Subject: C-type servo spot welding gun for our body shop robots

We need a C-type spot welding gun for steel car bodies. A six-axis robot will carry it and run its closing stroke as a seventh axis. We expect to take 300 a year.

Ratings are 110 kVA, 24 kA, 5000 N at the caps and 130 mm of stroke, travelled at 300 mm/s or more. Typical work is 10 kA, flowing a tenth of the time. Keep 8 mm of travel in hand for worn caps. The robot can shift the gun to allow for cap wear and part position. After a knock, a fitter must be able to bring the caps back in line by 1.5 mm up, down or sideways.

Flanges need a throat 250 mm deep from the electrode line. Apart from the electrodes, it must be clear for 320 mm between the gun's body and the arm's upright. The gun must stay within 1400 mm long, 700 mm high and 400 mm wide, and weigh no more than 120 kg.

The robot takes it from above on an ISO 9409-1-125-6-M10 flange. The cell supplies 500 V at 1000 Hz for welding, 400 V for the servo axis, 24 V signals, and water at 4 bar through G1/2 hoses. We stock ISO 5821 F1-16-23 caps. Expect spatter, grease and dripping water. No welding current may pass through the robot, and the gun must hold its position when power goes off.

A pivoting-arm gun will follow, so frame pieces that can serve both are welcome.

This is a middle-priced product: cost counts, but so does a stopped line. A general machine shop will build it. The shop has no furnace, and we will not pay for casting or moulding tools.

---

**What 5000 N does to a C**

The caps push the gun open. I put the arm's underside 291 mm above the electrode line, which leaves 280 mm under its identity tag. The beam is 116 mm deep, so its middle lies 349 mm above the line and sees 5000 × 0.349 = 1.75 kN m. The amplifier limits the squeeze to 5000 N, but the motor's peak torque could give about 15 kN, so the bent holder is also checked at that.

For heating, 10 kA for a tenth of the time is 10 × √0.1 = 3.2 kA r.m.s. I set the circuit's limit at 3.5 kA. The robot compensates for wear and part position, so the gun needs no equalising slide.

**An arm that is also the conductor**

The arm can be copper or aluminium. In 60 mm aluminium 6061 it weighs about 13 kg. The same shape in copper would weigh 3.3 times as much, and the extra 30 kg would take the gun past 120 kg. Aluminium conducts well enough: the pocketed beam has 5260 mm², or 0.7 A/mm² at 3.5 kA. Bending adds about 15 MPa, or 24 MPa at the root's bolt holes (72 MPa with their notch), against a fatigue strength of about 95 MPa, so stiffness governs. The beam's own bending opens the caps by about 0.7 mm.

The arm is routed half way from each side of a plate, with 10 mm pockets that also take the hoses. Its root sits in a milled fork under a cap and four M12 bolts. Two dowels set its place.

**A bent holder that can be set**

The fixed electrode hangs from the arm's foot on a bent copper tube, 44.45 mm outside and 12.7 mm inside. At the foot the lever is 108 mm, so the moment is 540 N m and the stress 63 MPa. At the drive's peak it is 189 MPa. Soft copper would bend, so holders and shanks are chromium-zirconium copper, aged to over 300 MPa proof stress. The parts list must name this alloy, not just copper. The bent holder is bent before ageing, which is bought in, and its ends are milled afterwards.

Three M8 screws close the slit foot on a silvered copper sleeve round the holder. A 6 mm dowel in a longer, 6.5 mm wide slot leaves the cap 2 mm up or down, and about 2 mm to either side.

**Plates round the transformer**

A cast frame needs patterns, and a welded one should be stress-relieved in a furnace. I use two identical 15 mm aluminium plates, 125 mm apart, which is the transformer's width. They carry the transformer, arm root and actuator, and straps lead up from them to the wrist plate. Their spare bores take the pivots of the later gun. Dowels locate the pieces, with holes made to limits, so that nothing need be reamed at assembly. The limits don't ensure that yet: mating holes can lie 0.04 mm apart, with only 0.015 mm of play. The places must be held closer or the slip holes widened.

**Force and speed from one motor**

The simplest drive is a motor in line with the ball screw. A 6.4 N m, 3000 rpm motor on a 10 mm lead gives 6.4 × 0.87 × 2π / 0.010 = 3500 N, which is too little. A 5 mm lead gives the force but only 250 mm/s.

So the motor lies beside the screw and drives it through a toothed belt, 30 to 44 teeth. That gives 5130 N continuously and 341 mm/s. It also keeps the tail short, at the price of width. A brake in the motor holds the slide when power goes off, as long as the belt is whole.

Squeezing thrust runs from the screw through a pair of 7204 B angular-contact bearings, one of which carries it, into a shoulder of the motor plate. The retainer's screws take the drive's force only when the gun pulls open.

**Keeping the moving cap straight**

A 45 mm chromed steel rod runs in a 78 mm long bronze bush. Behind it a bronze piston runs in the actuator's 66 mm bore. With 0.04 and 0.05 mm of play on diameter, the closed cap can stray 0.045 × 498/166 + 0.02, or about 0.15 mm. The screw's 8 N m of torque goes into a steel key in the housing's floor, so no guide rod stands out in the spatter.

The housing is sawn from an aluminium extrusion, whose die is the main special tool. Its ends are milled square and its bore is ground. Polyurethane buffers end the travel both ways.

**Keeping the current off the robot**

The arm and the moving holder are insulated from the frame, and the secondary is earthed at one point, inside the transformer. Laminate sheets and sleeves separate the arm root from the side plates. The sleeves also carry load: 5000 N at 312 mm, shared by eight at 57 mm radius, plus the direct share, is up to 4 kN each. On 18 × 6 mm in the root block that is 37 MPa. The shear across a sleeve is 31 MPa. The warm laminate's fatigue limits for both have to be worked out. At the moving end a laminate cup and cross pin separate the holder from the rod.

A 60 × 12 mm foil shunt follows the stroke, at 4.9 A/mm² for 3.5 kA. A laminated copper link joins the transformer to the arm through a copper-clad aluminium shim, so copper does not sit directly on aluminium there.

**Water, spatter and leads**

One brass manifold feeds three parallel circuits, for fixed cap, moving cap and transformer, and a second takes the returns. An inner PTFE tube brings water to each cap, and it returns round the tube. A brass scraper and a lip wiper sit deep in the actuator's nose, where they stay on the chromed rod at full opening. The terminal box has an O-ring on each face. The belt cover closes on a 1 mm rubber seal round its rim, because a bare joint would let drips onto the belt and the screw's bearings. The motor has separate plugs for power and encoder.

**Building and servicing it**

The actuator is built first, then its motor and belt. The transformer gets its box, leads and manifolds on the bench. Side plates join these, the arm is lowered into its root, and straps and wrist plate follow. In the cell the wrist plate goes on the robot first; the gun is raised into its fork and screwed from the sides.

Caps come off their tapers with a puller. The fixed side's water head is enclosed by the arm's foot, so changing its inner tube means drawing the holder out. That keeps the head away from spatter but lengthens a stop, so it stays open: the foot must let the head lift out, or the buyer be asked whether the time is bearable.

**Check against the brief**

- Force: met for short squeezes, with about 15 kN at peak. Held continuously it isn't shown: 5130 N leaves a margin of 2.6%, and below 85% drive efficiency it is gone. The motor's r.m.s. torque over the welding cycle has to be worked out.
- Stroke and speed: met, 91 + 39 = 130 mm and 341 mm/s.
- 110 kVA and 24 kA: met by the transformer's rating, if the circuit stays under 10 V / 24 kA = 0.42 mΩ; to be measured. The 3.5 kA limit allows 24 kA for only 2% of the time.
- Duty: not shown. It takes 3.2 kA of my 3.5 kA, but nothing measured backs that limit yet. Temperatures are to be tested.
- Wear: 10 mm is provided. The frame's spring takes some of it and must stay under 2 mm; to be tested.
- Setting the caps: met, about 2 mm each way.
- Throat: met, 280 mm deep. It is 444 mm wide at the plates and 355 mm in front of the moving block's nose when that is fully forward.
- Envelope: met, 1250 × 626 × 341 mm; the flange spigot and pin enter the robot.
- Mass: my estimate was 95 kg, and the parts add up to about 105 kg. That is under 120 kg but a tenth over my own figure. The first gun must be weighed.
- Flange, caps and supplies: met with standard faces and bought connectors.
- Insulation and leakage: to be tested on every gun.
- Spatter and dripping water: to be tested, with the belt cover's seal, which bears on only 3 mm at its narrowest.
- Holding without power: missed. The motor's brake has to hold the slide's weight, and can do so only while the belt is whole. To hold a full squeeze it needs up to 8 × 30/44 = 5.5 N m; to be tested. If the belt snaps while the electrodes stand upright, the slide can drop onto a fitter's fingers, so before release the ball screw must have a second power-off brake of its own, able to hold the slide's weight. Its torque, the longer screw end and its 24 V supply have to be worked out. So does its seat, which can't be the belt cover, or the slide would be loose whenever the belt is changed. It must also drop if the belt snaps under power, which the encoder in the motor wouldn't notice. The model doesn't have this second brake.
- Shared frame: met by the side plates.
- Cost: not costed; at 300 a year it has to be, before release. Many milled pieces are the price of avoiding casting tools.
- Bearing life at this duty: to be tested.

design.py (build123d, millimetres) builds the pieces and their assembly, and ends with product, the parts list, where each made piece names the folder of its shop programs. Its other words: bodies: what moves as one, the first standing still; joins: how the copies of a body hold; joints: a tree, each at 0 in the pose drawn; stops: copies that meet at the end of a range; couples: gears, screws, belts and cables; cables: drawn only; order: each copy with the way it comes from, and how far; show: about six seconds of the product at work; stands: false if it is held, hung or bolted down; mounted: what a wall, door or bench holds; part_of: the larger machine; yearly: how many are made in a year; spec: the ratings, loads, sizes and flows of such a product; drives: what moves each axis; tools: tool points with their payload; unit: two parts of one bought reducer or screw; tolerances: datums, sizes and fits that matter, by piece. Part 1 of 4:

FILE: design.py
"""C-type servo spot welding gun for a robot's wrist: 110 kVA, 24 kA, 5000 N, 130 mm stroke."""
import math
from dataclasses import dataclass

from build123d import *

# Places are measured from the bracket's hub: X toward the electrodes, Z up, Y across the plates.
# Flat pieces are sketched as seen from the near side; round pieces lie along their own Z.

PX, NX, PY, NY, PZ, NZ = (1, 0, 0), (-1, 0, 0), (0, 1, 0), (0, -1, 0), (0, 0, 1), (0, 0, -1)
SIDES = (-1, 1)  # near, far


def grid(a, b, x=0, y=0):
    """The four corners at +-a, +-b about (x, y)."""
    return [(x + i * a, y + j * b) for i in SIDES for j in SIDES]


def polar(r, angles, x=0, y=0):
    return [(x + r * math.cos(math.radians(a)), y + r * math.sin(math.radians(a))) for a in angles]


def oblong(x0, x1, y0, y1, r=0):
    return [(x0, y0, r), (x1, y0, r), (x1, y1, r), (x0, y1, r)]


# ---------------------------------------------------------------- standard sizes
PITCH = {3: 0.5, 4: 0.7, 5: 0.8, 6: 1, 8: 1.25, 10: 1.5, 12: 1.75}
CLEAR = {3: 3.4, 4: 4.5, 5: 5.5, 6: 6.6, 8: 9, 10: 11, 12: 13.5}
HEAD = {3: (5.5, 2.5), 4: (7, 3), 5: (8.5, 4), 6: (10, 5), 8: (13, 6), 10: (16, 8), 12: (18, 10)}  # ISO 4762: head, key
SEAT = {4: 8, 5: 10, 6: 11, 8: 14, 12: 20}  # counterbores
SINK = 2.24  # ISO 10642 head over thread
G14, G14_PITCH = 13.16, 1.337  # ISO 228 G1/4
G12, G12_PITCH = 20.96, 1.814  # ISO 228 G1/2
FINE, THREAD_DEPTH = 1.5, 1.1  # the fine threads: pitch, and depth of their reliefs
DOWEL, PRESS, SLIP = 8, 0.03, 0.03
DOWEL_PRESS, DOWEL_SLIP = DOWEL - PRESS, DOWEL + SLIP  # an m6 dowel is pressed into one piece and slips into the other; both are stock reamers
DOWEL_ZONE, ROW_ZONE = 0.04, 0.03  # position of dowel holes; closer in guard and tie plate, where four in a row go in at once
PLUG_M, PLUG_PITCH, PLUG_L = 8, 1, 8  # DIN 906 M8 x 1
LEAD_IN = 0.5
EDGE_BREAK, CORNER_R = 0.3, 0.5  # on cut edges that a hand or a hose meets; along outlines the programs cut the break and the solids leave it out
WASHER_T = 2.5  # ISO 7089 M12
DISC = {8: (8.4, 18, 2), 10: (10.5, 23, 2.5)}  # DIN 6796 spring washers, pressed flat: bore, outside, thickness
SQUEEZED = 1.6  # room for a 2 mm O-ring
CORD, CORD_GROOVE = 2.5, (3.4, 1.9)  # the larger O-rings, and the width and depth of their grooves

# ---------------------------------------------------------------- layout
HUB_Z = 261  # the hub above the gun's lowest face
LINE_Z = -185  # electrode line
OPENING, TIP_GAP = 91, 39  # the slide's travel back, and forward until the caps meet
WEAR = 10  # stroke in hand for worn caps
BRAKING, CRUSH = 3, 6  # from full opening to the rear buffer, and what this can give before metal meets
PLATE_T = 15
IN_Y = 62.5  # inside of the side plates
OUT_Y = IN_Y + PLATE_T
STRAP_Y = OUT_Y + PLATE_T
TIE_Y = IN_Y - PLATE_T

# ---------------------------------------------------------------- frame
SIDE_OUTLINE = [(-189, 38, 2), (-79, 8, 10), (-68, -37, 20), (-56, -52, 15), (-56, -166, 15), (-67, -186, 3), (-67, -249, 2), (-60, -256, 2),
                (53, -256, 3), (97, -197, 50), (220, -160, 185), (244, -42, 25), (282, -5, 22), (282, 32, 22), (263, 57, 30), (263, 194, 3),
                (256, 201, 3), (-32, 201, 20), (-189, 154, 2)]
UPPER_WINDOW = [(62, 36, 10), (146, 36, 17), (151, 61, 14), (135, 76, 14), (134, 101, 18), (90, 123, 110), (34, 123, 15), (10, 83, 10), (45, 60, 40)]
LOWER_WINDOW = [(72, -26, 14), (55, -52, 50), (27, -72, 20), (27, -112, 14), (53, -139, 12), (130, -124, 100), (173, -60, 18), (141, -26, 14)]
NOSE, NOSE_D = (225, 15), 52  # pivot bore of the scissor gun
NOSE_HOLES = polar(40, (73, 180, 287), *NOSE)
TRUNNION, TRUNNION_D = (-11, -190), 25  # trunnion bore of the scissor gun
TRUNNION_HOLES = polar(17, (0, 90, 180, 270), *TRUNNION) + polar(20, (45, 225, 315), *TRUNNION)
HUB_R, HUB_BORE = 46, 41
HUB_SCREWS, HUB_DOWELS = polar(HUB_R, range(0, 360, 60)), polar(HUB_R, (90, 270))
LEG_SCREWS = grid(26.5, 22, TRUNNION[0], -146)
LEG_DOWELS = [(x, -146) for x, z in LEG_SCREWS[::2]]
ROW_Z, ROW_PITCH = -246, 50
FOOT_X, GUARD_X = -5, -170  # middle screws of the two rows


def row(x, z, count):
    """Three screws, or the two dowels between them."""
    return [(x + (k - (count - 1) / 2) * ROW_PITCH, z) for k in range(count)]


FOOT_SCREWS, FOOT_DOWELS = row(FOOT_X, ROW_Z, 3), row(FOOT_X, ROW_Z, 2)
GUARD_SCREWS, GUARD_DOWELS = row(GUARD_X, ROW_Z, 3), row(GUARD_X, ROW_Z, 2)
SPARE_HOLES = [(x, -224) for x, z in FOOT_SCREWS[::2]]
GUARD_OUTLINE = [(-236, -HUB_Z, 1), (70, -HUB_Z, 1), (70, -215, 10), (24, -150, 10), (24, -112, 5), (-144, -112, 3), (-236, -208, 3)]
TIE_T, TIE_POCKET = 30.5, (22, 298, 18, 22)  # pocket: from, to, half width, depth

STRAP_W, WRIST_Z, WRIST_T = 130, 365, 21
WRIST_X, LUG_T, LUG_H, LUG_CUT = 81, 15, 58, 20
WRIST_ROW = 320
WRIST_SCREWS, WRIST_DOWELS = row(0, WRIST_ROW, 3), row(0, WRIST_ROW, 2)
STRAP_TAPS = grid(30, 31, 0, 131) + grid(36, 16.5, 0, 131)  # for the robot's cable brackets
FORK_PLAY, FORK_LEAD = 0.2, 1.5  # beside each strap, and the lugs' lead-in
FLANGE_R, FLANGE_SPIGOT, FLANGE_RISE, FLANGE_BORE, FLANGE_PIN = 62.5, 79.98, 6, 60, 10  # ISO 9409-1-125-6-M10: spigot 80 h7 and pin

# ---------------------------------------------------------------- fixed arm
ROOT = (201, 139)  # middle of the arm clamp
CLAMP_W, CLAMP_T, CLAMP_BORE, CLAMP_CUT = 124, 8, 72, 7
CLAMP_UPPER, CLAMP_LOWER = [(s * 47, 21) for s in SIDES], [(s * 47, -45) for s in SIDES]
SLEEVE_D, SLEEVE_SEAT, LINER_T = 18, 6, 2  # insulation of the root; the sleeves also dowel it to the side plates
CLAMP_Y = OUT_Y + LINER_T
ROOT_W, ROOT_Y = 122, IN_Y - LINER_T
CAP_Y, CAP_TOP, CAP_SKIRT = 36, 249, 20
ROOT_BOLTS, ROOT_DOWELS = grid(28, 13, 18, 0), [(-30, 0), (34, 0)]
ARM_X0 = 156
ARM_Y, ARM_TOP, ARM_UNDER, ARM_FOOT = 30, 222, 106, -77
ARM_OUTLINE = [(ARM_X0, ARM_UNDER), (726, ARM_UNDER, 66), (726, ARM_FOOT, 1), (826, ARM_FOOT, 3), (856, 168, 40), (798, ARM_TOP, 25), (ARM_X0, ARM_TOP)]
JUNCTION_X, JUNCTION_Z, JUNCTION_L, JUNCTION_W, JUNCTION_T = 306, 161, 53, 21, 20
JUNCTION_SCREW, JUNCTION_PORT = 12, 36
POCKET_DEPTH = 10
POCKET_Y = ARM_Y - POCKET_DEPTH
ARM_POCKET = [(331, 122, 6), (733, 122, 58), (745, 51, 6), (826, 51, 6), (841, 162, 25), (789, 207, 20), (331, 207, 6),
              (331, JUNCTION_Z + 11, 1), (289, JUNCTION_Z + 11, 6), (289, JUNCTION_Z - 11, 6), (331, JUNCTION_Z - 11, 1)]
LEG_X = 768  # axis of the bent holder
ARM_WINDOW = oblong(LEG_X - 10, LEG_X + 10, 38, 114, 6)
CLIP_X, CLIP_Z, CLIP_SPAN, CLIP_LIFT = 616, 165, 17, 8.5
PINCH_SCREWS = [(813, -58 + 14.5 * k) for k in range(3)]
PINCH_SEAT = 10
SLIT_W, SLIT_SAW, SLIT_END = 2, 125, (852, 25)  # saw and where its centre stops: the slit runs on past the sleeve, so the foot closes along all of it
TAG_X, TAG_L = 477, 32

HOLDER_D, HOLDER_BORE, HOLDER_R = 44.45, 12.7, 50  # one diameter throughout
HOLDER_NOSE, HOLDER_TOP = 687, 8
BUSH_D, BUSH_L = 50, 65  # copper sleeve in the arm's foot
ALIGN = 2  # the holder can be set so much higher or lower, to bring the caps in line
CLOCK_D, CLOCK_L, CLOCK_Z, CLOCK_DEPTH = 6, 16, -2, 5  # a dowel from the far side, in a slot of the holder, keeps it in the foot and limits its turn
CLOCK_W = 6.5  # the slot's width lets the holder swing, to bring the caps in line sideways
HEAD_D, HEAD_L, HEAD_ROOM, HEAD_PORT, SPIGOT_D, SPIGOT_L = 44, 34, 23, 12, 28, 5  # water head
HEAD_WAY, HEAD_RISER, HEAD_CROSS = 4.5, 9, 10  # its waterways: bore, offset of the upright ones, height of the cross one
HEAD_SCREWS = [(s * 18, 0) for s in SIDES]
HEAD_TOP = HOLDER_TOP + HEAD_L

# ---------------------------------------------------------------- electrodes
CAP_D, CAP_L, TAPER_D, CAP_SOCKET = 16, 23, 12, 9.5  # ISO 5821 F1-16-23, taper 1:10
TAPER_L, CAP_GAP = 8, 3  # ISO 5183 engagement, and room behind the cap for wear and the puller
FIXED_TIP = 578
MOVING_TIP = FIXED_TIP - TIP_GAP
STEM_M, STEM_L, SHANK_M, SHANK_L, RELIEF = 22, 20, 16, 16, 3  # screwed ends
HEX_AF, HEX_D, HEX_L = 27, 31, 13
STRAIGHT_D, STRAIGHT_END, STRAIGHT_BORE = 26, 462, 10
SHANK_D, SHANK_BORE, TUBE_D, TUBE_WALL = 20, 8, 5, 0.5
BLOCK_X, BLOCK_Y, BLOCK_L, BLOCK_NOSE = 222, 25, 60, 100
BLOCK_UNDER, BLOCK_TOP, NOSE_DS = -26, 59, (49, 46)
BLOCK_OUTLINE = [(0, BLOCK_UNDER), (BLOCK_L, BLOCK_UNDER), (BLOCK_L, 30), (52, 38, 10), (52, BLOCK_TOP), (0, BLOCK_TOP)]
BLOCK_PORT, BLOCK_RISER, BLOCK_CROSS = (42.5, 41), (45, 9), 50  # waterways
BLOCK_SLIT, BLOCK_SLIT_W, BLOCK_SLIT_TOP, BLOCK_SAW = 28, 1.5, 3, 50
BLOCK_PINCH = [(7, -20), (21, -20)]
CROSS_PIN_X, CROSS_PIN_L = 14, 43  # from the far side through block, insulator and rod end
BLOCK_MOUNT = (17, 52)
CUP_D, CUP_L, CUP_FLANGE, CUP_FLOOR, STUB_D, STUB_AF = 28, 37, 3, 6, 22, 19
NIPPLE_M, NIPPLE_STUD, NIPPLE_HEX, BARB_L = 5, 5, 4, 10  # carries a cap's feed tube
TUBE_IN_CAP = 6

# ---------------------------------------------------------------- actuator
HOUSING_X0, HOUSING_X1, HOUSING_Y, HOUSING_Z, HOUSING_BORE = -253, 74, 45, 42.5, 66
HOUSING_L = HOUSING_X1 - HOUSING_X0
HOUSING_SCREWS, NOSE_SCREWS = grid(36, 34), grid(38, 35.5)  # rear and front
RIBS = [3 + 3 * k for k in range(9)] + [-10 - 3 * k for k in range(9)]
RIB_W, RIB_DEPTH, BREATHER = 1.2, 0.8, (-218, -3.5)
GREASE_X, NUT_NIPPLE_X = -233, -208  # in the top: a plug over the bare screw, and a nipple that feeds the nut at full opening
BUSH_NIPPLE_X = 18
KEY_X0, KEY_L, KEY_W, KEY_H, KEY_SEAT = -230, 218, 12, 9, -35  # guide key
KEY_SCREWS = [19 + 90 * k for k in range(3)]
NOSE_END = 118
NOSE_PORT = (106, -18)  # for other guns' guide bracket; blanked here
FLANGE_T, NOSE_Y, NOSE_Z, NOSE_R, NOSE_BORE, PILOT_L = 15, 38, 35, 13, 53, 24
FRONT_SCREWS = [(s * 14, ROW_Z - LINE_Z) for s in SIDES]
FRONT_CAP_T, FRONT_CAP_SCREWS = 15, grid(32.5, 25)
CHANNEL_Y, CHANNEL_X = BLOCK_Y + 3, BLOCK_X - OPENING - BRAKING - CRUSH  # the live holder runs back into the cap's face, clear of it
SCRAPER_T, WIPER_T = 3, 7
ROD_D, ROD_BORE, ROD_END, ROD_M, ROD_TAIL, END_M = 45, 28.5, 185, 36, 19, 30
RING_T, END_DEPTH = 10, 24
ROD_PLAY, PISTON_PLAY = 0.04, 0.05  # together they let the moving cap stray 0.15
SCRAPER_X = ROD_END - OPENING - BRAKING - 1 - SCRAPER_T  # scraper and wiper stay on the chromed rod when the lock rings run into the cap
PISTON_X, PISTON_L = -125, 70
SCREW_D, SCREW_LEAD, SCREW_END = 25, 10, -16
NUT_D, NUT_L, NUT_FLANGE, NUT_T, NUT_FLATS = 40, 50, 62, 10, 48  # DIN 69051 25 x 10
NUT_SCREWS = polar(25.5, (-45, 0, 45, 135, 180, 225))
BEARING = (20, 47, 14)  # 7204 B
PLATE_X, MOTOR_X, SHOULDER_T, RETAINER_T = -279, -264, 5, 5
BEARING_X = PLATE_X + SHOULDER_T
RETAINER_X = BEARING_X + 2 * BEARING[2]
RETAINER_SCREWS = polar(28, (45, 135, 225, 315))
REAR_STOP, FRONT_STOP = PISTON_X - NUT_T - OPENING - BRAKING, PISTON_X + PISTON_L + TIP_GAP + WEAR
BUFFER_T = 8
REAR_SCREWS = [(s * 14, -50) for s in SIDES]
FRONT_DOWEL, REAR_DOWEL = (0, FRONT_SCREWS[0][1]), (0, REAR_SCREWS[0][1])  # set the actuator in line on the tie plate
MOTOR_Y, MOTOR_W, MOTOR_L, MOTOR_FLANGE, MOTOR_PILOT, MOTOR_SHAFT = 144.5, 142, 176, 16, 130, 24
MOTOR_SCREWS = polar(82.5, (45, 135, 225, 315))
SOCKETS = [(-18, 93), (20, 148)]  # power, encoder: across and along the motor
SOCKET_H = 32
CASE_Z, CASE_END, COVER_T, COVER_DEPTH = 76, 221, 56, 50
MOTOR_PLATE_OUTLINE = [(-HOUSING_Y, -59, 2), (33, -59, 12), (50, -CASE_Z, 3), (CASE_END, -CASE_Z, 10), (CASE_END, CASE_Z, 10), (58, CASE_Z, 3),
                       (24, HOUSING_Z, 12), (-HOUSING_Y, HOUSING_Z, 2)]
COVER_OUTLINE = [(-55, -54, 2), (28, -54, 12), (50, -CASE_Z, 3), (CASE_END, -CASE_Z, 10), (CASE_END, CASE_Z, 10), (50, CASE_Z, 3), (28, 54, 12), (-55, 54, 2)]
COVER_ROOM = [(-39, -39, 38), (42, -39, 15), (66, -63, 12), (208, -63, 12), (208, 63, 12), (66, 63, 12), (42, 39, 15), (-39, 39, 38)]
COVER_SCREWS = [(y, s * z) for y, z in ((-39, 21), (110, 69.5), (214.5, 30)) for s in SIDES]
COVER_TAPS = grid(21, 25, -COVER_T / 2, 0)  # for the rating plate
COVER_SEAL_T, COVER_SEAL_OUTLINE = 1, [(-HOUSING_Y, -54, 2), *COVER_OUTLINE[1:5], *MOTOR_PLATE_OUTLINE[5:]]  # where the cover's rim meets the motor plate
COVER_X = PLATE_X - COVER_SEAL_T
BELT_PITCH, BELT_W, BELT_T, SCREW_TEETH, MOTOR_TEETH = 5, 25, 1.7, 44, 30  # HTD 475-5M-25
BELT_SET = 2.5  # the motor slides so far each way in its slots
STEP_Y, JACK_AT, JACK_SEAT = 62, (-259.5, 52), 42  # a jack screw through the plate's step pushes the motor out to tension the belt
PULLEY_X, PULLEY_W, SCREW_SHAFT, END_WASHER_T = -284, 31, 16, 4
LOCK_THREAD_L = BEARING_X - PULLEY_X + 1.5  # the locknut's thread runs out under the first bearing

# ---------------------------------------------------------------- transformer; heights from its own axis
TRAFO_Z, TRAFO_X0, TRAFO_X1, TRAFO_Y, TRAFO_H = 95, -308, -124, 61.5, 80
TRAFO_L = TRAFO_X1 - TRAFO_X0
ROOM_Y, ROOM_H, ROOM_R = 45, 68, 14  # inside the case and the terminal box
TRAFO_SCREWS = [(-165, s * 40) for s in SIDES]
LAND_Z, LAND_W, MIDDLE_W, LAND_HOLE = 59, 22, 14, -238  # bare lands that the side plates bear on
WEB_Y = IN_Y - 3  # between the lands
RECTIFIER_END, RECTIFIER_Y, RECTIFIER_H, OUTLET_X = 82, 56, 65, 70
POLE_L, POLE_Y, POLE_T, POLE_SCREWS, POLE_WATER = 50, 28, 20, grid(14, 19), 8  # the secondary's two pads; water enters through the lower
PLUS_X, MINUS_X = RECTIFIER_END - POLE_L / 2, 0
POLE_H = RECTIFIER_H + POLE_T
CORNER_SCREWS = grid(54.5, 73)
BOX_L, BOX_NOTCH, BOX_GRIP, LID_T = 55, 13, 35, 5
LID_SCREWS, LID_BOSS = [(s * 56, z) for s in SIDES for z in (-55, 0, 55)], 10
BOX_SEAL, SOCKET_SEAL = (ROOM_Y + 4, ROOM_H + 4, ROOM_R + 4), (14, 39, 13)  # half width, half height and corner radius
GLAND_AT, GLAND_M = (-324, 25), 20
SIGNAL_X, SIGNAL_SCREWS = -315, grid(35, 16)  # size 6B housing
SIGNAL_HOLE, SIGNAL_BORE, SIGNAL_SEAT = -336, 20, 28  # its entry, and the seat of the O-ring round it
PRIMARY_Z, PRIMARY_SCREWS, PRIMARY_PINS = -5, grid(22, 34), [(0, z) for z in (-25, 0, 25)]  # the upper pin is earth
BOARD_Z, BOARD_SIZE, BOARD_T, BOARD_SCREWS, SPACER_L = 48, (72, 34), 1.6, grid(31, 12), 10
SHELF_Z, SHELF_T = 29, 8  # carries the board
SENSOR_SOCKETS, SENSOR_D, SENSOR_H = [(33, -20), (-33, -20), (-33, 15)], 10, 6  # thermostats and current coil end in these
LINK_T, LINK_R, SHIM_T = 14, 26, 1
LINK_LOW, LINK_X = TRAFO_Z + POLE_H + LINK_T / 2, ARM_X0 - SHIM_T - LINK_T / 2
BUS_FOOT, BUS_BOLTS = 132, (146, 174)
LINK_PATH = [(MINUS_X - POLE_L / 2, LINK_LOW), (48, LINK_LOW), (75, 233), (LINK_X, 212), (LINK_X, BUS_FOOT)]
TERMINAL_X0, TERMINAL_X1, TERMINAL_T, TERMINAL_IN, GALLERY_Z = 30, 190, 26, 146, 9
TERMINAL_TOP = TRAFO_Z - POLE_H
TERMINAL_Z = TERMINAL_TOP - TERMINAL_T
SHUNT_Y, SHUNT_T, SHUNT_APEX, SHUNT_END, PAD_L, PAD_SCREW = 30, 12, 44, 267, 30, 10
RISER_Y, RISER_T, PAD_T, NUT_PLATE_T = 18, 13, 6, 10
RISER_Z = LINE_Z + BLOCK_TOP
PAD_X, UPPER_PAD_X = SHUNT_END - PAD_L / 2, TERMINAL_X1 - PAD_L / 2
TRAY_X0, TRAY_Y, TRAY_NOSE, TRAY_SCREW, TRAY_HOLE = 36, 24.5, 24, (BLOCK_X + 7, 15), 124
MANIFOLD_X, MANIFOLD_Y, MANIFOLD_W, MANIFOLD_H, MANIFOLD_FOOT = -48, 42, 28, 113, 8
MANIFOLD_BACK, MAIN_Z = -20, 79  # the robot's hoses screw in from the rear
MANIFOLD_PORTS, MANIFOLD_SCREWS = [40 + 26 * k for k in range(3)], [(MANIFOLD_BACK - 9, s * 8) for s in SIDES]
HOSE_D, FITTING_H, FITTING_GRIP, ELBOW_H, ELBOW_L = 12, 22, 14, 18, 28
MOUNT_Y, MOUNT_W, MOUNT_H, MOUNT_FLOOR = -48, 15, 10, 2  # cable tie saddle on the root block
TIE_SLOT, TIE_BAND, HOSE_LIFT = 6.4, 1.2, MOUNT_H + 4


# ================================================================ features
@dataclass
class Holes:
    """A set of like holes: their mouths, the way into the metal, and their form."""
    kind: str
    at: list
    way: tuple
    d: float
    depth: float
    blind: bool = False
    pitch: float = 0
    seat: tuple = ()  # counterbore: diameter, depth
    sink: float = 0  # countersink: diameter
    floor: float = 0  # depth of a flat floor under a thread
    zone: float = 0  # position tolerance: the zone's diameter

    @property
    def pilot(self):
        """The drill that comes before the tap or reamer."""
        if self.kind == "tapped":
            size = self.d - self.pitch
            return round(size + 0.001, 1) if size < 13 else round(size * 2) / 2
        return round(self.d - 0.2, 1) if self.kind == "reamed" else self.d

    @property
    def drilled_to(self):
        extra = {"tapped": 3 * self.pitch, "reamed": 0.5}.get(self.kind, 0)
        return self.floor or self.depth + extra * self.blind

    def section(self):
        r, core, end = self.d / 2, self.pilot / 2, self.drilled_to
        if self.seat:
            mouth = [(self.seat[0] / 2, 0), (self.seat[0] / 2, self.seat[1]), (r, self.seat[1])]
        elif self.sink or self.kind in ("reamed", "bored"):
            rim = self.sink / 2 or r + LEAD_IN
            mouth = [(rim, 0), (r, rim - r)]
        else:
            mouth = [(r, 0)]
        below = [(core, self.depth), (core, end)] if end > self.depth else []
        pointed = self.blind and not self.floor and self.kind not in ("flat", "bored")
        return [(0, 0), *mouth, (r, self.depth), *below, (0, end + 0.3 * 2 * core * pointed)]


def drilled(at, way, d, depth, **more):
    return Holes("drilled", at, way, d, depth, **more)


def tapped(at, way, d, depth, pitch=0, **more):
    return Holes("tapped", at, way, d, depth, pitch=pitch or PITCH[d], **more)


def open_thread(at, way, d, depth):
    """A tapped hole whose mouth lies open to the hand."""
    return tapped(at, way, d, depth, sink=d + 2 * EDGE_BREAK)


def reamed(at, way, d, depth, **more):
    return Holes("reamed", at, way, d, depth, **more)


def bored(at, way, d, depth, **more):
    return Holes("bored", at, way, d, depth, **more)


def flat(at, way, d, depth):
    return Holes("flat", at, way, d, depth, blind=True)


def port(at, way, depth=11, **more):
    return tapped(at, way, G14, depth, G14_PITCH, blind=True, **more)


def plugged(at, way):
    """The mouth of a drilling that a plug closes."""
    return tapped(at, way, PLUG_M, PLUG_L + 2 * PLUG_PITCH, PLUG_PITCH, blind=True)


def on_x(x, points):
    return [(x, a, b) for a, b in points]


def on_y(y, points):
    return [(a, y, b) for a, b in points]


def on_z(z, points):
    return [(a, b, z) for a, b in points]


def moved(points, dx, dy):
    return [(x + dx, y + dy, *rest) for x, y, *rest in points]


def drill(holes):
    """Cuts a table of holes in the part being built."""
    for h in holes:
        cutter = Solid.revolve(Face(Wire.make_polygon([(r, 0, z) for r, z in h.section()])), 360, Axis.Z)
        with Locations(*[Plane(p, z_dir=h.way) for p in h.at]):
            add(cutter, mode=Mode.SUBTRACT)


def outline(corners, plane=Plane.XY):
    """A sketch through corners (x, y) or (x, y, radius)."""
    with BuildSketch() as sketch:
        Polygon(*[c[:2] for c in corners], align=None)
        for x, y, *radius in corners:
            if radius and radius[0]:
                fillet(sketch.vertices().sort_by_distance((x, y, 0))[0], radius[0])
    return plane * sketch.sketch


def raise_outline(corners, z0, z1, mode=Mode.ADD):
    extrude(outline(corners, Plane.XY.offset(z0)), z1 - z0, dir=PZ, mode=mode)


def across(corners, y0, y1, mode=Mode.ADD):
    """Extrudes an (x, z) outline along Y."""
    extrude(outline(corners, Plane.XZ.offset(-y0)), y1 - y0, dir=PY, mode=mode)


def seal_groove(seal, z, way, at=(0, 0)):
    """Cuts an O-ring's groove in the face at z; way is -1 if the metal lies below it."""
    y, h, r = seal
    with BuildSketch(Plane.XY.offset(z)) as ring:
        with Locations(at):
            for w, mode in ((CORD_GROOVE[0] / 2, Mode.ADD), (-CORD_GROOVE[0] / 2, Mode.SUBTRACT)):
                RectangleRounded(2 * (y + w), 2 * (h + w), r + w, mode=mode)
    extrude(ring.sketch, way * CORD_GROOVE[1], mode=Mode.SUBTRACT)


def block(x0, x1, y0, y1, z0, z1, mode=Mode.ADD):
    with Locations((x0, y0, z0)):
        Box(x1 - x0, y1 - y0, z1 - z0, align=Align.MIN, mode=mode)


def rod(d, z0, z1, at=((0, 0),), mode=Mode.ADD):
    with Locations(*on_z((z0 + z1) / 2, at)):
        Cylinder(d / 2, z1 - z0, mode=mode)


def hexagon(af, z0, z1, mode=Mode.ADD):
    raise_outline(polar(af / math.sqrt(3), range(30, 390, 60)), z0, z1, mode)


def spin(outside, inside=None, mode=Mode.ADD):
    """Revolves a turned profile about Z; both lists are (radius, z) with z rising."""
    inside = inside or [(0, outside[0][1]), (0, outside[-1][1])]
    revolve(outline(list(dict.fromkeys(outside + inside[::-1])), Plane.XZ), Axis.Z, mode=mode)


def barrel(d, z0, z1, c=LEAD_IN):
    """A diameter with both ends chamfered; a negative c suits a bore."""
    return [(d / 2 - c, z0), (d / 2, z0 + abs(c)), (d / 2, z1 - abs(c)), (d / 2 - c, z1)]


def pilot_spigot(d, z0, z1):
    """A locating spigot that stands from z0 to its chamfered end at z1."""
    c = math.copysign(LEAD_IN, z1 - z0)
    spin(sorted([(d / 2, z0), (d / 2, z1 - c), (d / 2 - LEAD_IN, z1)], key=lambda p: p[1]))


def turned(profile, holes=()):
    with BuildPart() as part:
        spin(*profile)
        drill(holes)
    return part.part


def plate(corners, thickness, holes=()):
    with BuildPart() as part:
        raise_outline(corners, 0, thickness)
        drill(holes)
    return part.part


# ================================================================ frame
def through_plate(kind, points, d, **more):
    return kind(on_z(PLATE_T, points), NZ, d, PLATE_T, **more)


CLAMP_AT = moved(CLAMP_UPPER + CLAMP_LOWER, *ROOT)
SIDE_PLATE_HOLES = [
    through_plate(drilled, FOOT_SCREWS + LEG_SCREWS + moved(TRAFO_SCREWS, 0, TRAFO_Z), CLEAR[10]),
    through_plate(drilled, NOSE_HOLES + SPARE_HOLES, CLEAR[8]),
    through_plate(bored, CLAMP_AT, SLEEVE_D),
    through_plate(open_thread, HUB_SCREWS, 10),
    through_plate(open_thread, TRUNNION_HOLES, 5),
    through_plate(reamed, LEG_DOWELS + FOOT_DOWELS, DOWEL_SLIP, zone=DOWEL_ZONE),
    through_plate(reamed, HUB_DOWELS, DOWEL_PRESS, zone=DOWEL_ZONE),
    through_plate(bored, [NOSE], NOSE_D),
    through_plate(bored, [TRUNNION], TRUNNION_D)]


def make_side_plate(holes=SIDE_PLATE_HOLES):
    with BuildPart() as part:
        raise_outline(SIDE_OUTLINE, 0, PLATE_T)
        for window in (UPPER_WINDOW, LOWER_WINDOW):
            raise_outline(window, 0, PLATE_T, Mode.SUBTRACT)
        drill(holes)
    return part.part


GUARD_HOLES = [
    through_plate(drilled, FOOT_SCREWS + GUARD_SCREWS, CLEAR[10]),
    through_plate(drilled, [TRUNNION], TRUNNION_D),
    through_plate(tapped, LEG_SCREWS, 10),
    through_plate(reamed, FOOT_DOWELS + GUARD_DOWELS, DOWEL_SLIP, zone=ROW_ZONE),
    through_plate(reamed, LEG_DOWELS, DOWEL_PRESS, zone=ROW_ZONE)]


def make_guard(holes=GUARD_HOLES):
    return plate(GUARD_OUTLINE, PLATE_T, holes)


STRAP_HOLES = [
    through_plate(drilled, HUB_SCREWS, CLEAR[10]),
    through_plate(open_thread, STRAP_TAPS, 6),
    through_plate(open_thread, WRIST_SCREWS, 12),
    through_plate(reamed, HUB_DOWELS, DOWEL_SLIP, zone=DOWEL_ZONE),
    through_plate(reamed, WRIST_DOWELS, DOWEL_PRESS, zone=DOWEL_ZONE),
    through_plate(bored, [(0, 0)], HUB_BORE)]


def make_strap(holes=STRAP_HOLES):
    half, top = STRAP_W / 2, WRIST_Z - WRIST_T
    with BuildPart() as part:
        raise_outline([(-half, 0), (half, 0), (half, top, CORNER_R), (-half, top, CORNER_R)], 0, PLATE_T)
        rod(STRAP_W, 0, PLATE_T)
        drill(holes)
    return part.part


LUG_Y, FORK_Y = STRAP_Y + LUG_T, STRAP_Y + FORK_PLAY
WRIST_PLATE_HOLES = [
    drilled(on_z(0, polar(FLANGE_R, range(30, 390, 60))), NZ, CLEAR[10], WRIST_T),
    reamed([(FLANGE_R, 0, 0)], NZ, FLANGE_PIN - PRESS, WRIST_T),
    *[drilled(on_y(s * LUG_Y, moved(WRIST_SCREWS, 0, -WRIST_Z)), (0, -s, 0), CLEAR[12], LUG_T) for s in SIDES],
    *[reamed(on_y(s * LUG_Y, moved(WRIST_DOWELS, 0, -WRIST_Z)), (0, -s, 0), DOWEL_SLIP, LUG_T, zone=DOWEL_ZONE) for s in SIDES]]


def make_wrist_plate(holes=WRIST_PLATE_HOLES):
    """Is bolted to the robot first; the gun is then raised into its fork and held from the sides."""
    with BuildPart() as part:
        half = [(WRIST_X, 0), (WRIST_X, LUG_CUT - LUG_H), (WRIST_X - LUG_CUT, -LUG_H)]
        across(half + [(-x, z) for x, z in half[::-1]], -LUG_Y, LUG_Y)
        fork = [(FORK_Y, -WRIST_T), (FORK_Y, FORK_LEAD - LUG_H), (FORK_Y + FORK_LEAD, -LUG_H)]
        extrude(outline(fork + [(-y, z) for y, z in fork[::-1]], Plane.YZ), WRIST_X, both=True, mode=Mode.SUBTRACT)
        pilot_spigot(FLANGE_SPIGOT, 0, FLANGE_RISE)
        rod(FLANGE_BORE, -WRIST_T, FLANGE_RISE, mode=Mode.SUBTRACT)
        drill(holes)
    return part.part


TIE_TOP = LINE_Z - HOUSING_Z
TIE_PLATE_HOLES = [
    *[tapped(on_y(s * TIE_Y, moved(GUARD_SCREWS + FOOT_SCREWS, -HOUSING_X0, -TIE_TOP)), (0, -s, 0), 10, 18, blind=True) for s in SIDES],
    *[reamed(on_y(s * TIE_Y, moved(GUARD_DOWELS + FOOT_DOWELS, -HOUSING_X0, -TIE_TOP)), (0, -s, 0), DOWEL_PRESS, 16, blind=True, zone=ROW_ZONE) for s in SIDES],
    tapped(on_x(HOUSING_L, moved(FRONT_SCREWS, 0, HOUSING_Z)), NX, 10, 18, blind=True),
    tapped(on_x(0, moved(REAR_SCREWS, 0, HOUSING_Z)), PX, 8, 17, blind=True),
    reamed(on_x(HOUSING_L, moved([FRONT_DOWEL], 0, HOUSING_Z)), NX, DOWEL_PRESS, 16, blind=True),
    reamed(on_x(0, moved([REAR_DOWEL], 0, HOUSING_Z)), PX, DOWEL_PRESS, 16, blind=True)]


def make_tie_plate(holes=TIE_PLATE_HOLES):
    x0, x1, half, depth = TIE_POCKET
    with BuildPart() as part:
        raise_outline(oblong(0, HOUSING_L, -TIE_Y, TIE_Y, CORNER_R), -TIE_T, 0)
        raise_outline(oblong(x0, x1, -half, half, 12), -depth, 0, Mode.SUBTRACT)
        drill(holes)
    return part.part


# ================================================================ fixed arm
CLAMP_PLATE_HOLES = [
    drilled(on_z(CLAMP_T, CLAMP_UPPER), NZ, 13, CLAMP_T),
    drilled(on_z(CLAMP_T, CLAMP_LOWER), NZ, 13, CLAMP_T, sink=SINK * 12)]


def clamp_square(thickness, holes):
    with BuildPart() as part:
        with BuildSketch() as sketch:
            Rectangle(CLAMP_W, CLAMP_W)
            chamfer(sketch.vertices(), CLAMP_CUT)
            Circle(CLAMP_BORE / 2, mode=Mode.SUBTRACT)
        extrude(amount=thickness)
        drill(holes)
    return part.part


def make_clamp_plate(holes=CLAMP_PLATE_HOLES):
    """Spreads the load of the live root screws over the outer liner."""
    return clamp_square(CLAMP_T, holes)


ROOT_LINER_HOLES = [drilled(on_z(LINER_T, CLAMP_UPPER + CLAMP_LOWER), NZ, SLEEVE_D + 0.2, LINER_T)]


def make_root_liner(holes=ROOT_LINER_HOLES):
    """Lies on each face of a side plate."""
    return clamp_square(LINER_T, holes)


SLEEVE_L = SLEEVE_SEAT + 2 * LINER_T + PLATE_T - 0.4
BOLT_SLEEVE = barrel(SLEEVE_D - 0.1, 0, SLEEVE_L, 0.4), barrel(12.5, 0, SLEEVE_L, -0.3)


def make_bolt_sleeve():
    return turned(BOLT_SLEEVE)


ROOT_FLOOR, ROOT_SLOT, SEAT_Y = ARM_UNDER - ROOT[1], ARM_Y + 0.1, ROOT_Y - SLEEVE_SEAT
ROOT_BLOCK_HOLES = [
    *[bored(on_y(s * ROOT_Y, CLAMP_UPPER + CLAMP_LOWER), (0, -s, 0), SLEEVE_D, SLEEVE_SEAT, blind=True) for s in SIDES],
    *[tapped(on_y(s * SEAT_Y, CLAMP_UPPER), (0, -s, 0), 12, SEAT_Y - ROOT_SLOT) for s in SIDES],
    *[tapped(on_y(s * SEAT_Y, CLAMP_LOWER), (0, -s, 0), 12, 20, blind=True) for s in SIDES],
    tapped(on_z(-ROOT_W / 2, ROOT_BOLTS), PZ, 12, ROOT_FLOOR + ROOT_W / 2),
    reamed(on_z(-ROOT_W / 2, ROOT_DOWELS), PZ, DOWEL_PRESS, ROOT_FLOOR + ROOT_W / 2, zone=DOWEL_ZONE),
    tapped([(0, MOUNT_Y, ROOT_W / 2)], NZ, 4, 10, blind=True)]


def make_root_block(holes=ROOT_BLOCK_HOLES):
    with BuildPart() as part:
        Box(ROOT_W, 2 * ROOT_Y, ROOT_W)
        block(-ROOT_W / 2, ROOT_W / 2, -ROOT_SLOT, ROOT_SLOT, ROOT_FLOOR, ROOT_W / 2, Mode.SUBTRACT)
        drill(holes)
    return part.part


ROOT_CAP_T, ROOT_BOLT_SEAT = CAP_TOP - ARM_TOP, 13
ROOT_CAP_HOLES = [drilled(on_z(ROOT_CAP_T, ROOT_BOLTS), NZ, CLEAR[12], ROOT_CAP_T, seat=(SEAT[12], ROOT_BOLT_SEAT))]


def make_root_cap(holes=ROOT_CAP_HOLES):
    with BuildPart() as part:
        block(-ROOT_W / 2, ROOT_W / 2, -CAP_Y, CAP_Y, -CAP_SKIRT, ROOT_CAP_T)
        block(-ROOT_W / 2, ROOT_W / 2, -ROOT_SLOT, ROOT_SLOT, -CAP_SKIRT, 0, Mode.SUBTRACT)
        drill(holes)
    return part.part


CLIP_SCREWS = [(CLIP_X, CLIP_Z + s * CLIP_SPAN) for s in SIDES]
ARM_DOWEL_HOLES = reamed(on_y(ARM_UNDER, moved(ROOT_DOWELS, ROOT[0], 0)), PY, DOWEL_SLIP, 14, blind=True, zone=DOWEL_ZONE)
ARM_HOLES = [
    ARM_DOWEL_HOLES,
    reamed([(LEG_X, CLOCK_Z, -ARM_Y)], PZ, CLOCK_D - PRESS, ARM_Y - HOLDER_D / 2 + 1),
    *[tapped(on_z(s * POCKET_Y, CLIP_SCREWS), (0, 0, -s), 5, 11, blind=True) for s in SIDES],
    *[tapped([(JUNCTION_X + JUNCTION_SCREW, JUNCTION_Z, s * POCKET_Y)], (0, 0, -s), 6, 14, blind=True) for s in SIDES],
    drilled(on_z(-ARM_Y, PINCH_SCREWS), PZ, CLEAR[8], ARM_Y, seat=(13.5, PINCH_SEAT)),
    open_thread(on_z(ARM_Y, PINCH_SCREWS), NZ, 8, ARM_Y),
    drilled(on_y(ARM_TOP, moved(ROOT_BOLTS, ROOT[0], 0)), NY, CLEAR[12], ARM_TOP - ARM_UNDER),
    tapped([(ARM_X0, z, 0) for z in BUS_BOLTS], PX, 10, 25, blind=True),
    flat([(LEG_X, ARM_FOOT, 0)], PY, 45, HEAD_TOP + 4 + ALIGN - ARM_FOOT),
    bored([(LEG_X, ARM_FOOT, 0)], PY, BUSH_D, BUSH_L, blind=True)]


def make_arm(holes=ARM_HOLES, slit=True):
    with BuildPart() as part:
        raise_outline(ARM_OUTLINE, -ARM_Y, ARM_Y)
        raise_outline(ARM_POCKET, POCKET_Y, ARM_Y, Mode.SUBTRACT)
        raise_outline(ARM_POCKET, -ARM_Y, -POCKET_Y, Mode.SUBTRACT)
        raise_outline(ARM_WINDOW, -ARM_Y, ARM_Y, Mode.SUBTRACT)
        drill(holes)
        if slit:
            with BuildSketch():
                SlotCenterPoint((SLIT_END[0], ARM_FOOT), SLIT_END, SLIT_SAW)
            extrude(amount=SLIT_W / 2, both=True, mode=Mode.SUBTRACT)
    return part.part


HOLDER_SLEEVE = barrel(BUSH_D - 0.04, 0, BUSH_L), barrel(HOLDER_D + 0.05, 0, BUSH_L, -LEAD_IN)


def make_holder_sleeve():
    with BuildPart() as part:
        spin(*HOLDER_SLEEVE)
        block(0, BUSH_D, -SLIT_W / 2, SLIT_W / 2, 0, BUSH_L, Mode.SUBTRACT)
    return part.part


def stem_socket(at, way):
    """Takes an M22 x 1.5 stem, with its O-ring on the floor."""
    return tapped([at], way, STEM_M, STEM_L - 1.5, FINE, blind=True, floor=STEM_L + SQUEEZED)


HOLDER_RUN, HOLDER_RISE = LEG_X - HOLDER_NOSE, HOLDER_TOP - LINE_Z
HOLDER_PATH = [(0, 0, 0), (HOLDER_RUN, 0, 0), (HOLDER_RUN, 0, HOLDER_RISE)]
HOLDER_END, CLOCK_FLOOR = HOLDER_PATH[-1], HOLDER_D / 2 - CLOCK_DEPTH
CLOCK_SLOT = [(HOLDER_RUN, CLOCK_FLOOR, CLOCK_Z - LINE_Z + s * ALIGN) for s in SIDES]
BENT_HOLDER_HOLES = [
    stem_socket((0, 0, 0), PX),
    bored([HOLDER_END], NZ, SPIGOT_D, SPIGOT_L + SQUEEZED, blind=True),
    tapped(on_z(HOLDER_RISE, moved(HEAD_SCREWS, HOLDER_RUN, 0)), NZ, 4, 13, blind=True)]


def make_bent_holder(holes=BENT_HOLDER_HOLES):
    """Bent soft, then aged hard; nothing heats it afterwards."""
    with BuildPart() as part:
        with BuildLine():
            FilletPolyline(*HOLDER_PATH, radius=HOLDER_R)
        with BuildSketch(Plane.YZ):
            Circle(HOLDER_D / 2)
            Circle(HOLDER_BORE / 2, mode=Mode.SUBTRACT)
        sweep()
        with BuildSketch(Plane((HOLDER_RUN, CLOCK_FLOOR, CLOCK_Z - LINE_Z), x_dir=PZ, z_dir=PY)):
            SlotCenterToCenter(2 * ALIGN, CLOCK_W)
        extrude(amount=CLOCK_DEPTH + 1, mode=Mode.SUBTRACT)
        drill(holes)
    return part.part


def nipple_seat(at, way):
    return tapped([at], way, NIPPLE_M, NIPPLE_STUD + 2.5, blind=True)


WATER_HEAD = ([*barrel(SPIGOT_D - 0.1, -SPIGOT_L, 0, 0.3)[:2], (SPIGOT_D / 2 - 0.05, 0), *barrel(HEAD_D, 0, HEAD_L)],
              [(HEAD_ROOM / 2, -SPIGOT_L), (HEAD_ROOM / 2, 0), (0, 0), (0, HEAD_L)])
WATER_HEAD_HOLES = [
    port([(0, s * HEAD_PORT, HEAD_L) for s in SIDES], NZ, 10, floor=14),
    drilled([(0, -HEAD_RISER, HEAD_L)], NZ, HEAD_WAY, HEAD_L - HEAD_CROSS + 1, blind=True),
    drilled([(0, HEAD_RISER, HEAD_L)], NZ, HEAD_WAY, HEAD_L),
    drilled(on_z(HEAD_L, HEAD_SCREWS), NZ, CLEAR[4], HEAD_L),
    nipple_seat((0, 0, 0), PZ),
    plugged([(0, -HEAD_D / 2, HEAD_CROSS)], PY),
    drilled([(0, -HEAD_D / 2, HEAD_CROSS)], PY, HEAD_WAY, HEAD_D / 2 + 2, blind=True)]


def make_water_head(holes=WATER_HEAD_HOLES):
    """Leads the supply to the feed tube on its axis, and takes the return from round it; it lifts off with the tube."""
    return turned(WATER_HEAD, holes)


JUNCTION_SEAT = 7
JUNCTION_BLOCK_HOLES = [
    drilled([(JUNCTION_SCREW, 0, JUNCTION_T)], NZ, CLEAR[6], JUNCTION_T, seat=(SEAT[6], JUNCTION_SEAT)),
    port([(JUNCTION_L, 0, JUNCTION_T / 2)], NX),
    tapped([(JUNCTION_PORT, 0, JUNCTION_T)], NZ, G14, 10, G14_PITCH, blind=True, floor=14)]


def make_junction_block(holes=JUNCTION_BLOCK_HOLES):
    return plate(oblong(0, JUNCTION_L, -JUNCTION_W / 2, JUNCTION_W / 2, 1), JUNCTION_T, holes)


# ================================================================ electrodes
def stem(m, length):
    """A screwed end below z = 0: sealing nose, thread and relief."""
    root = m / 2 - THREAD_DEPTH
    return [(root - 0.3, -length), (root, 0.3 - length), (root, 3 - length), (m / 2, 4.1 - length), (m / 2, -RELIEF), (root, -RELIEF), (root, 0)]


def cap_taper(mouth):
    """The shoulder behind a cap, and the 1:10 taper that it wedges on, 0.02 tight."""
    r, shoulder = TAPER_D / 2 + 0.01, mouth - CAP_GAP
    return [(CAP_D / 2, shoulder - 0.5), (CAP_D / 2 - 0.5, shoulder), (r + CAP_GAP / 20, shoulder), (r - TAPER_L / 20, mouth + TAPER_L)]


HEX_COLLAR = [(HEX_D / 2 - 1.5, 0), (HEX_D / 2, 1), (HEX_D / 2, HEX_L - 1), (HEX_D / 2 - 1.5, HEX_L)]
FIXED_MOUTH = HOLDER_NOSE - FIXED_TIP - CAP_L
FIXED_SHANK = ([*stem(STEM_M, STEM_L), *HEX_COLLAR, (CAP_D / 2, HEX_L), *cap_taper(FIXED_MOUTH)],
               [(SHANK_BORE / 2, -STEM_L), (SHANK_BORE / 2, FIXED_MOUTH + TAPER_L)])
FIXED_FLATS, MOVING_FLATS = (48, 58, 14), (21, 31, 17)  # from, to, across


def spanner_flats(z0, z1, af):
    for s in SIDES:
        block(-af, af, *sorted((s * af / 2, s * af)), z0, z1, Mode.SUBTRACT)


def hex_flats():
    with BuildSketch() as waste:
        Circle(HEX_D)
        RegularPolygon(HEX_AF / 2, 6, major_radius=False, rotation=30, mode=Mode.SUBTRACT)
    extrude(waste.sketch, HEX_L, mode=Mode.SUBTRACT)


def make_fixed_shank():
    with BuildPart() as part:
        spin(*FIXED_SHANK)
        hex_flats()
        spanner_flats(*FIXED_FLATS)
    return part.part


STRAIGHT_X = BLOCK_X + BLOCK_NOSE
STRAIGHT_L = STRAIGHT_END - STRAIGHT_X
STRAIGHT_HOLDER = ([*stem(STEM_M, STEM_L), *HEX_COLLAR, (STRAIGHT_D / 2, HEX_L), *barrel(STRAIGHT_D, 0, STRAIGHT_L)[2:]],
                   [(STRAIGHT_BORE / 2, -STEM_L), (STRAIGHT_BORE / 2, STRAIGHT_L)])
STRAIGHT_HOLDER_HOLES = [tapped([(0, 0, STRAIGHT_L)], NZ, SHANK_M, SHANK_L - 1.5, FINE, blind=True, floor=SHANK_L + SQUEEZED)]


def make_straight_holder():
    with BuildPart() as part:
        spin(*STRAIGHT_HOLDER)
        hex_flats()
        drill(STRAIGHT_HOLDER_HOLES)
    return part.part


MOVING_MOUTH = MOVING_TIP - CAP_L - STRAIGHT_END
MOVING_SHANK = ([*stem(SHANK_M, SHANK_L), *barrel(SHANK_D, 0, MOVING_MOUTH)[:2], (SHANK_D / 2, 33), *cap_taper(MOVING_MOUTH)],
                [(SHANK_BORE / 2, -SHANK_L), (SHANK_BORE / 2, MOVING_MOUTH + TAPER_L)])


def make_moving_shank():
    with BuildPart() as part:
        spin(*MOVING_SHANK)
        spanner_flats(*MOVING_FLATS)
    return part.part


CHAMBER_X, RETURN_Y = 62, 5.8  # water chamber behind the straight holder
RETURN_WAY = drilled([(CHAMBER_X, RETURN_Y, 0)], NX, 4, CHAMBER_X - BLOCK_RISER[0], blind=True)
RISER_AT = [(BLOCK_RISER[0], s * BLOCK_RISER[1]) for s in SIDES]
PINCH_SINK = (10.5, 6.5)  # the clamp screws' heads lie flush
CHAMBER_HOLES = [RETURN_WAY, nipple_seat((CHAMBER_X, 0, 0), NX), drilled([(CHAMBER_X, 0, 0)], NX, 4.2, CHAMBER_X - BLOCK_CROSS + 1, blind=True)]

HOLDER_BLOCK_HOLES = [
    bored([(0, 0, 0)], PX, CUP_D, CUP_L, blind=True),
    stem_socket((BLOCK_NOSE, 0, 0), NX),
    flat([(BLOCK_NOSE, 0, 0)], NX, 16, BLOCK_NOSE - CHAMBER_X),
    *CHAMBER_HOLES,
    *[port(on_y(s * BLOCK_Y, [BLOCK_PORT]), (0, -s, 0), 10) for s in SIDES],
    drilled(on_z(BLOCK_TOP, RISER_AT), NZ, PLUG_M - PLUG_PITCH, BLOCK_TOP + 3, blind=True),
    plugged(on_z(BLOCK_TOP, RISER_AT), NZ),
    drilled([(BLOCK_CROSS, -BLOCK_Y, 0)], PY, 5, BLOCK_Y - 1, blind=True),
    plugged([(BLOCK_CROSS, -BLOCK_Y, 0)], PY),
    tapped(on_z(BLOCK_TOP, [(PAD_X - BLOCK_X, s * PAD_SCREW) for s in SIDES]), NZ, 8, 18, blind=True),
    tapped(on_z(BLOCK_TOP, [(TRAY_SCREW[0] - BLOCK_X, s * TRAY_SCREW[1]) for s in SIDES]), NZ, 5, 14, blind=True),
    tapped(on_y(-BLOCK_Y, [BLOCK_MOUNT]), PY, 4, 10, blind=True),
    reamed([(CROSS_PIN_X, BLOCK_Y, 0)], NY, DOWEL, CROSS_PIN_L + 1, blind=True),
    drilled(on_y(BLOCK_Y, BLOCK_PINCH), NY, CLEAR[6], BLOCK_Y, seat=PINCH_SINK),
    tapped(on_y(BLOCK_Y, BLOCK_PINCH), NY, 6, 43.5, blind=True)]
BLOCK_SAW_END = (BLOCK_SLIT - 8, -CUP_D / 2 - BLOCK_SAW / 2 + 2)


def make_holder_block(holes=HOLDER_BLOCK_HOLES, slit=True):
    with BuildPart() as part:
        across(BLOCK_OUTLINE, -BLOCK_Y, BLOCK_Y)
        with Locations(Plane.YZ.offset((BLOCK_L + BLOCK_NOSE) / 2)):
            Cone(NOSE_DS[0] / 2, NOSE_DS[1] / 2, BLOCK_NOSE - BLOCK_L)
        drill(holes)
        if slit:
            block(BLOCK_SLIT - BLOCK_SLIT_W / 2, BLOCK_SLIT + BLOCK_SLIT_W / 2, -BLOCK_Y, BLOCK_Y, BLOCK_UNDER, BLOCK_SLIT_TOP, Mode.SUBTRACT)
            with BuildSketch(Plane.XZ):
                SlotCenterPoint((0, BLOCK_SAW_END[1]), BLOCK_SAW_END, BLOCK_SAW)
            extrude(amount=BLOCK_SLIT_W / 2, both=True, mode=Mode.SUBTRACT)
    return part.part


STUB_END = BLOCK_X + CUP_L - CUP_FLOOR
ROD_INSULATOR = ([*barrel(CUP_D + 3, -CUP_FLANGE, 0, 0.4), (CUP_D / 2 - 0.02, 0), *barrel(CUP_D - 0.04, 0, CUP_L)[2:]],
                 [*barrel(STUB_D, -CUP_FLANGE, 0, -LEAD_IN)[:2], (STUB_D / 2, CUP_L - CUP_FLOOR), (0, CUP_L - CUP_FLOOR), (0, CUP_L)])
ROD_INSULATOR_HOLES = [drilled([(CUP_D / 2, 0, CROSS_PIN_X)], NX, DOWEL + 0.1, CUP_D)]
CUP_SLIT_FOOT = STUB_D / 2 - 0.5
CROSS_PIN = (barrel(DOWEL + 0.05, -CROSS_PIN_L, 0),)
CROSS_PIN_HOLES = [tapped([(0, 0, 0)], NZ, 4, 8, blind=True)]  # to pull it


def make_rod_insulator():
    """Slit along its top, so that the block's clamp closes it on the rod end."""
    with BuildPart() as part:
        spin(*ROD_INSULATOR)
        block(-BLOCK_SLIT_W / 2, BLOCK_SLIT_W / 2, CUP_SLIT_FOOT, CUP_D, -CUP_FLANGE, CUP_L, Mode.SUBTRACT)
        drill(ROD_INSULATOR_HOLES)
    return part.part


def make_cross_pin():
    """Keeps the live holder from turning and from pulling off, and insulates."""
    return turned(CROSS_PIN, CROSS_PIN_HOLES)


# ================================================================ actuator
def housing_section(bore=HOUSING_BORE):
    """The extruded profile: its ribbed outside, and its bore with the groove for the key."""
    side = [(HOUSING_Y - 1.5, -HOUSING_Z), (HOUSING_Y, 1.5 - HOUSING_Z)]
    for z in sorted(RIBS):
        side += [(HOUSING_Y, z - RIB_W / 2), (HOUSING_Y - RIB_DEPTH, z - RIB_W / 4), (HOUSING_Y - RIB_DEPTH, z + RIB_W / 4), (HOUSING_Y, z + RIB_W / 2)]
    side += [(HOUSING_Y, HOUSING_Z - 1.5), (HOUSING_Y - 1.5, HOUSING_Z)]
    with BuildSketch() as section:
        Polygon(*side, *[(-y, z) for y, z in side[::-1]], align=None)
        Circle(bore / 2, mode=Mode.SUBTRACT)
        Rectangle(KEY_W + 0.1, -KEY_SEAT, align=(Align.CENTER, Align.MAX), mode=Mode.SUBTRACT)
    return section.sketch


KEY_AT = [KEY_X0 - HOUSING_X0 + x for x in KEY_SCREWS]
SCREW_HOUSING_HOLES = [
    tapped(on_z(0, HOUSING_SCREWS), PZ, 8, 17, blind=True),
    tapped(on_z(HOUSING_L, NOSE_SCREWS), NZ, 6, 15, blind=True),
    drilled([(0, -HOUSING_Z, x) for x in KEY_AT], PY, CLEAR[5], HOUSING_Z + KEY_SEAT),
    tapped([(-HOUSING_Y, BREATHER[1], BREATHER[0] - HOUSING_X0)], PX, PLUG_M, 14, PLUG_PITCH),
    tapped([(0, HOUSING_Z, GREASE_X - HOUSING_X0)], NY, PLUG_M, 10, PLUG_PITCH),
    tapped([(0, HOUSING_Z, x - HOUSING_X0) for x in (NUT_NIPPLE_X, BUSH_NIPPLE_X)], NY, 6, 10)]


def make_screw_housing(holes=SCREW_HOUSING_HOLES):
    with BuildPart() as part:
        extrude(housing_section(), HOUSING_L)
        drill(holes)
    return part.part


GUIDE_KEY_HOLES = [tapped([(x, 0, KEY_H) for x in KEY_SCREWS], NZ, 5, KEY_H)]


def make_guide_key(holes=GUIDE_KEY_HOLES):
    return plate(oblong(0, KEY_L, -KEY_W / 2, KEY_W / 2, 2), KEY_H, holes)


THICK_T, THIN_T = HOUSING_X0 - PLATE_X, MOTOR_X - PLATE_X
PILOT_D = HOUSING_BORE - 0.04
PILOT_TOP = RETAINER_X - PLATE_X - 0.4  # the retainer bears on the outer ring first, even of the narrowest bearings
REAR_SEAT, JACK_MOUTH = 10, 28
MOTOR_AT = moved(MOTOR_SCREWS, MOTOR_Y, 0)
JACK_HOLE = tapped([(JACK_MOUTH, JACK_AT[1], JACK_AT[0] - PLATE_X)], PX, 6, STEP_Y - JACK_MOUTH, seat=(8, JACK_SEAT - JACK_MOUTH))
MOTOR_PLATE_HOLES = [
    bored([(0, 0, PILOT_TOP)], NZ, BEARING[1], PILOT_TOP - SHOULDER_T, blind=True),
    tapped(on_z(PILOT_TOP, RETAINER_SCREWS), NZ, 4, 9, blind=True),
    JACK_HOLE,
    reamed(on_z(0, [REAR_DOWEL]), PZ, DOWEL_SLIP, THICK_T),
    drilled(on_z(0, HOUSING_SCREWS + REAR_SCREWS), PZ, CLEAR[8], THICK_T, seat=(SEAT[8], REAR_SEAT)),
    tapped(on_z(0, COVER_SCREWS), PZ, 5, 10.5, blind=True)]


def make_motor_plate(holes=MOTOR_PLATE_HOLES):
    with BuildPart() as part:
        raise_outline(MOTOR_PLATE_OUTLINE, 0, THICK_T)
        block(STEP_Y, CASE_END, -CASE_Z, CASE_Z, THIN_T, THICK_T, Mode.SUBTRACT)
        pilot_spigot(PILOT_D, THICK_T, PILOT_TOP)
        rod(41, 0, PILOT_TOP, mode=Mode.SUBTRACT)
        with BuildSketch(Plane.XY.offset(THIN_T)):
            with Locations((MOTOR_Y, 0)):
                SlotCenterToCenter(2 * BELT_SET, MOTOR_PILOT + 0.1)  # IEC 72 flange, 130 on 165
        extrude(amount=-4, mode=Mode.SUBTRACT)
        rod(90, 0, THIN_T, [(MOTOR_Y, 0)], Mode.SUBTRACT)
        with BuildSketch():
            with Locations(*MOTOR_AT):
                SlotCenterToCenter(2 * BELT_SET, CLEAR[10])
        extrude(amount=THIN_T, mode=Mode.SUBTRACT)
        drill(holes)
    return part.part


COVER_SEAT, NUT_ROOM = 5, (27, 17)  # the motor's nuts lie in pockets
BELT_COVER_HOLES = [
    drilled(on_z(-COVER_T, COVER_SCREWS), PZ, CLEAR[5], COVER_T, seat=(SEAT[5], COVER_SEAT)),
    tapped([(COVER_OUTLINE[0][0], z, x) for x, z in COVER_TAPS], PX, 4, 7, blind=True)]


def make_belt_cover(holes=BELT_COVER_HOLES):
    with BuildPart() as part:
        raise_outline(COVER_OUTLINE, -COVER_T, 0)
        chamfer(part.faces().sort_by(Axis.Z)[0].edges(), 1.5)
        raise_outline(COVER_ROOM, -COVER_DEPTH, 0, Mode.SUBTRACT)
        rod(NUT_ROOM[0], -NUT_ROOM[1], 0, MOTOR_AT, Mode.SUBTRACT)
        drill(holes)
    return part.part


def make_cover_seal():
    """Keeps drips off the belt and the screw's bearings."""
    with BuildPart() as part:
        raise_outline(COVER_SEAL_OUTLINE, 0, COVER_SEAL_T)
        raise_outline(COVER_ROOM, 0, COVER_SEAL_T, Mode.SUBTRACT)
        rod(NUT_ROOM[0], 0, COVER_SEAL_T, MOTOR_AT, Mode.SUBTRACT)
        drill([drilled(on_z(0, COVER_SCREWS), PZ, CLEAR[5], COVER_SEAL_T)])
    return part.part


NOSE_L = NOSE_END - HOUSING_X1
NOSE_OUTLINE = oblong(-NOSE_Y, NOSE_Y, -NOSE_Z, NOSE_Z, NOSE_R)
FRONT_SEAT = 7
FRONT_HOUSING_HOLES = [
    bored([(0, 0, -PILOT_L)], PZ, NOSE_BORE, NOSE_L + PILOT_L),
    drilled(on_z(FLANGE_T, NOSE_SCREWS), NZ, CLEAR[6], FLANGE_T, seat=(SEAT[6], FRONT_SEAT)),
    drilled(on_z(FLANGE_T, FRONT_SCREWS), NZ, CLEAR[10], FLANGE_T),
    reamed(on_z(FLANGE_T, [FRONT_DOWEL]), NZ, DOWEL_SLIP, FLANGE_T),
    tapped(on_z(NOSE_L, FRONT_CAP_SCREWS), NZ, 5, 12, blind=True),
    tapped([(-NOSE_Y, NOSE_PORT[1], NOSE_PORT[0] - HOUSING_X1)], PX, 5, 8, blind=True)]


def make_front_housing(holes=FRONT_HOUSING_HOLES):
    with BuildPart() as part:
        raise_outline(oblong(-HOUSING_Y, HOUSING_Y, -HOUSING_Z - TIE_T, HOUSING_Z, 2), 0, FLANGE_T)
        raise_outline(NOSE_OUTLINE, FLANGE_T, NOSE_L)
        pilot_spigot(PILOT_D, 0, -PILOT_L)
        drill(holes)
    return part.part


CAP_FLOOR, CAP_PILOT, CAP_SPIGOT = CHANNEL_X - NOSE_END, NOSE_BORE - 0.1, NOSE_END - SCRAPER_X - SCRAPER_T
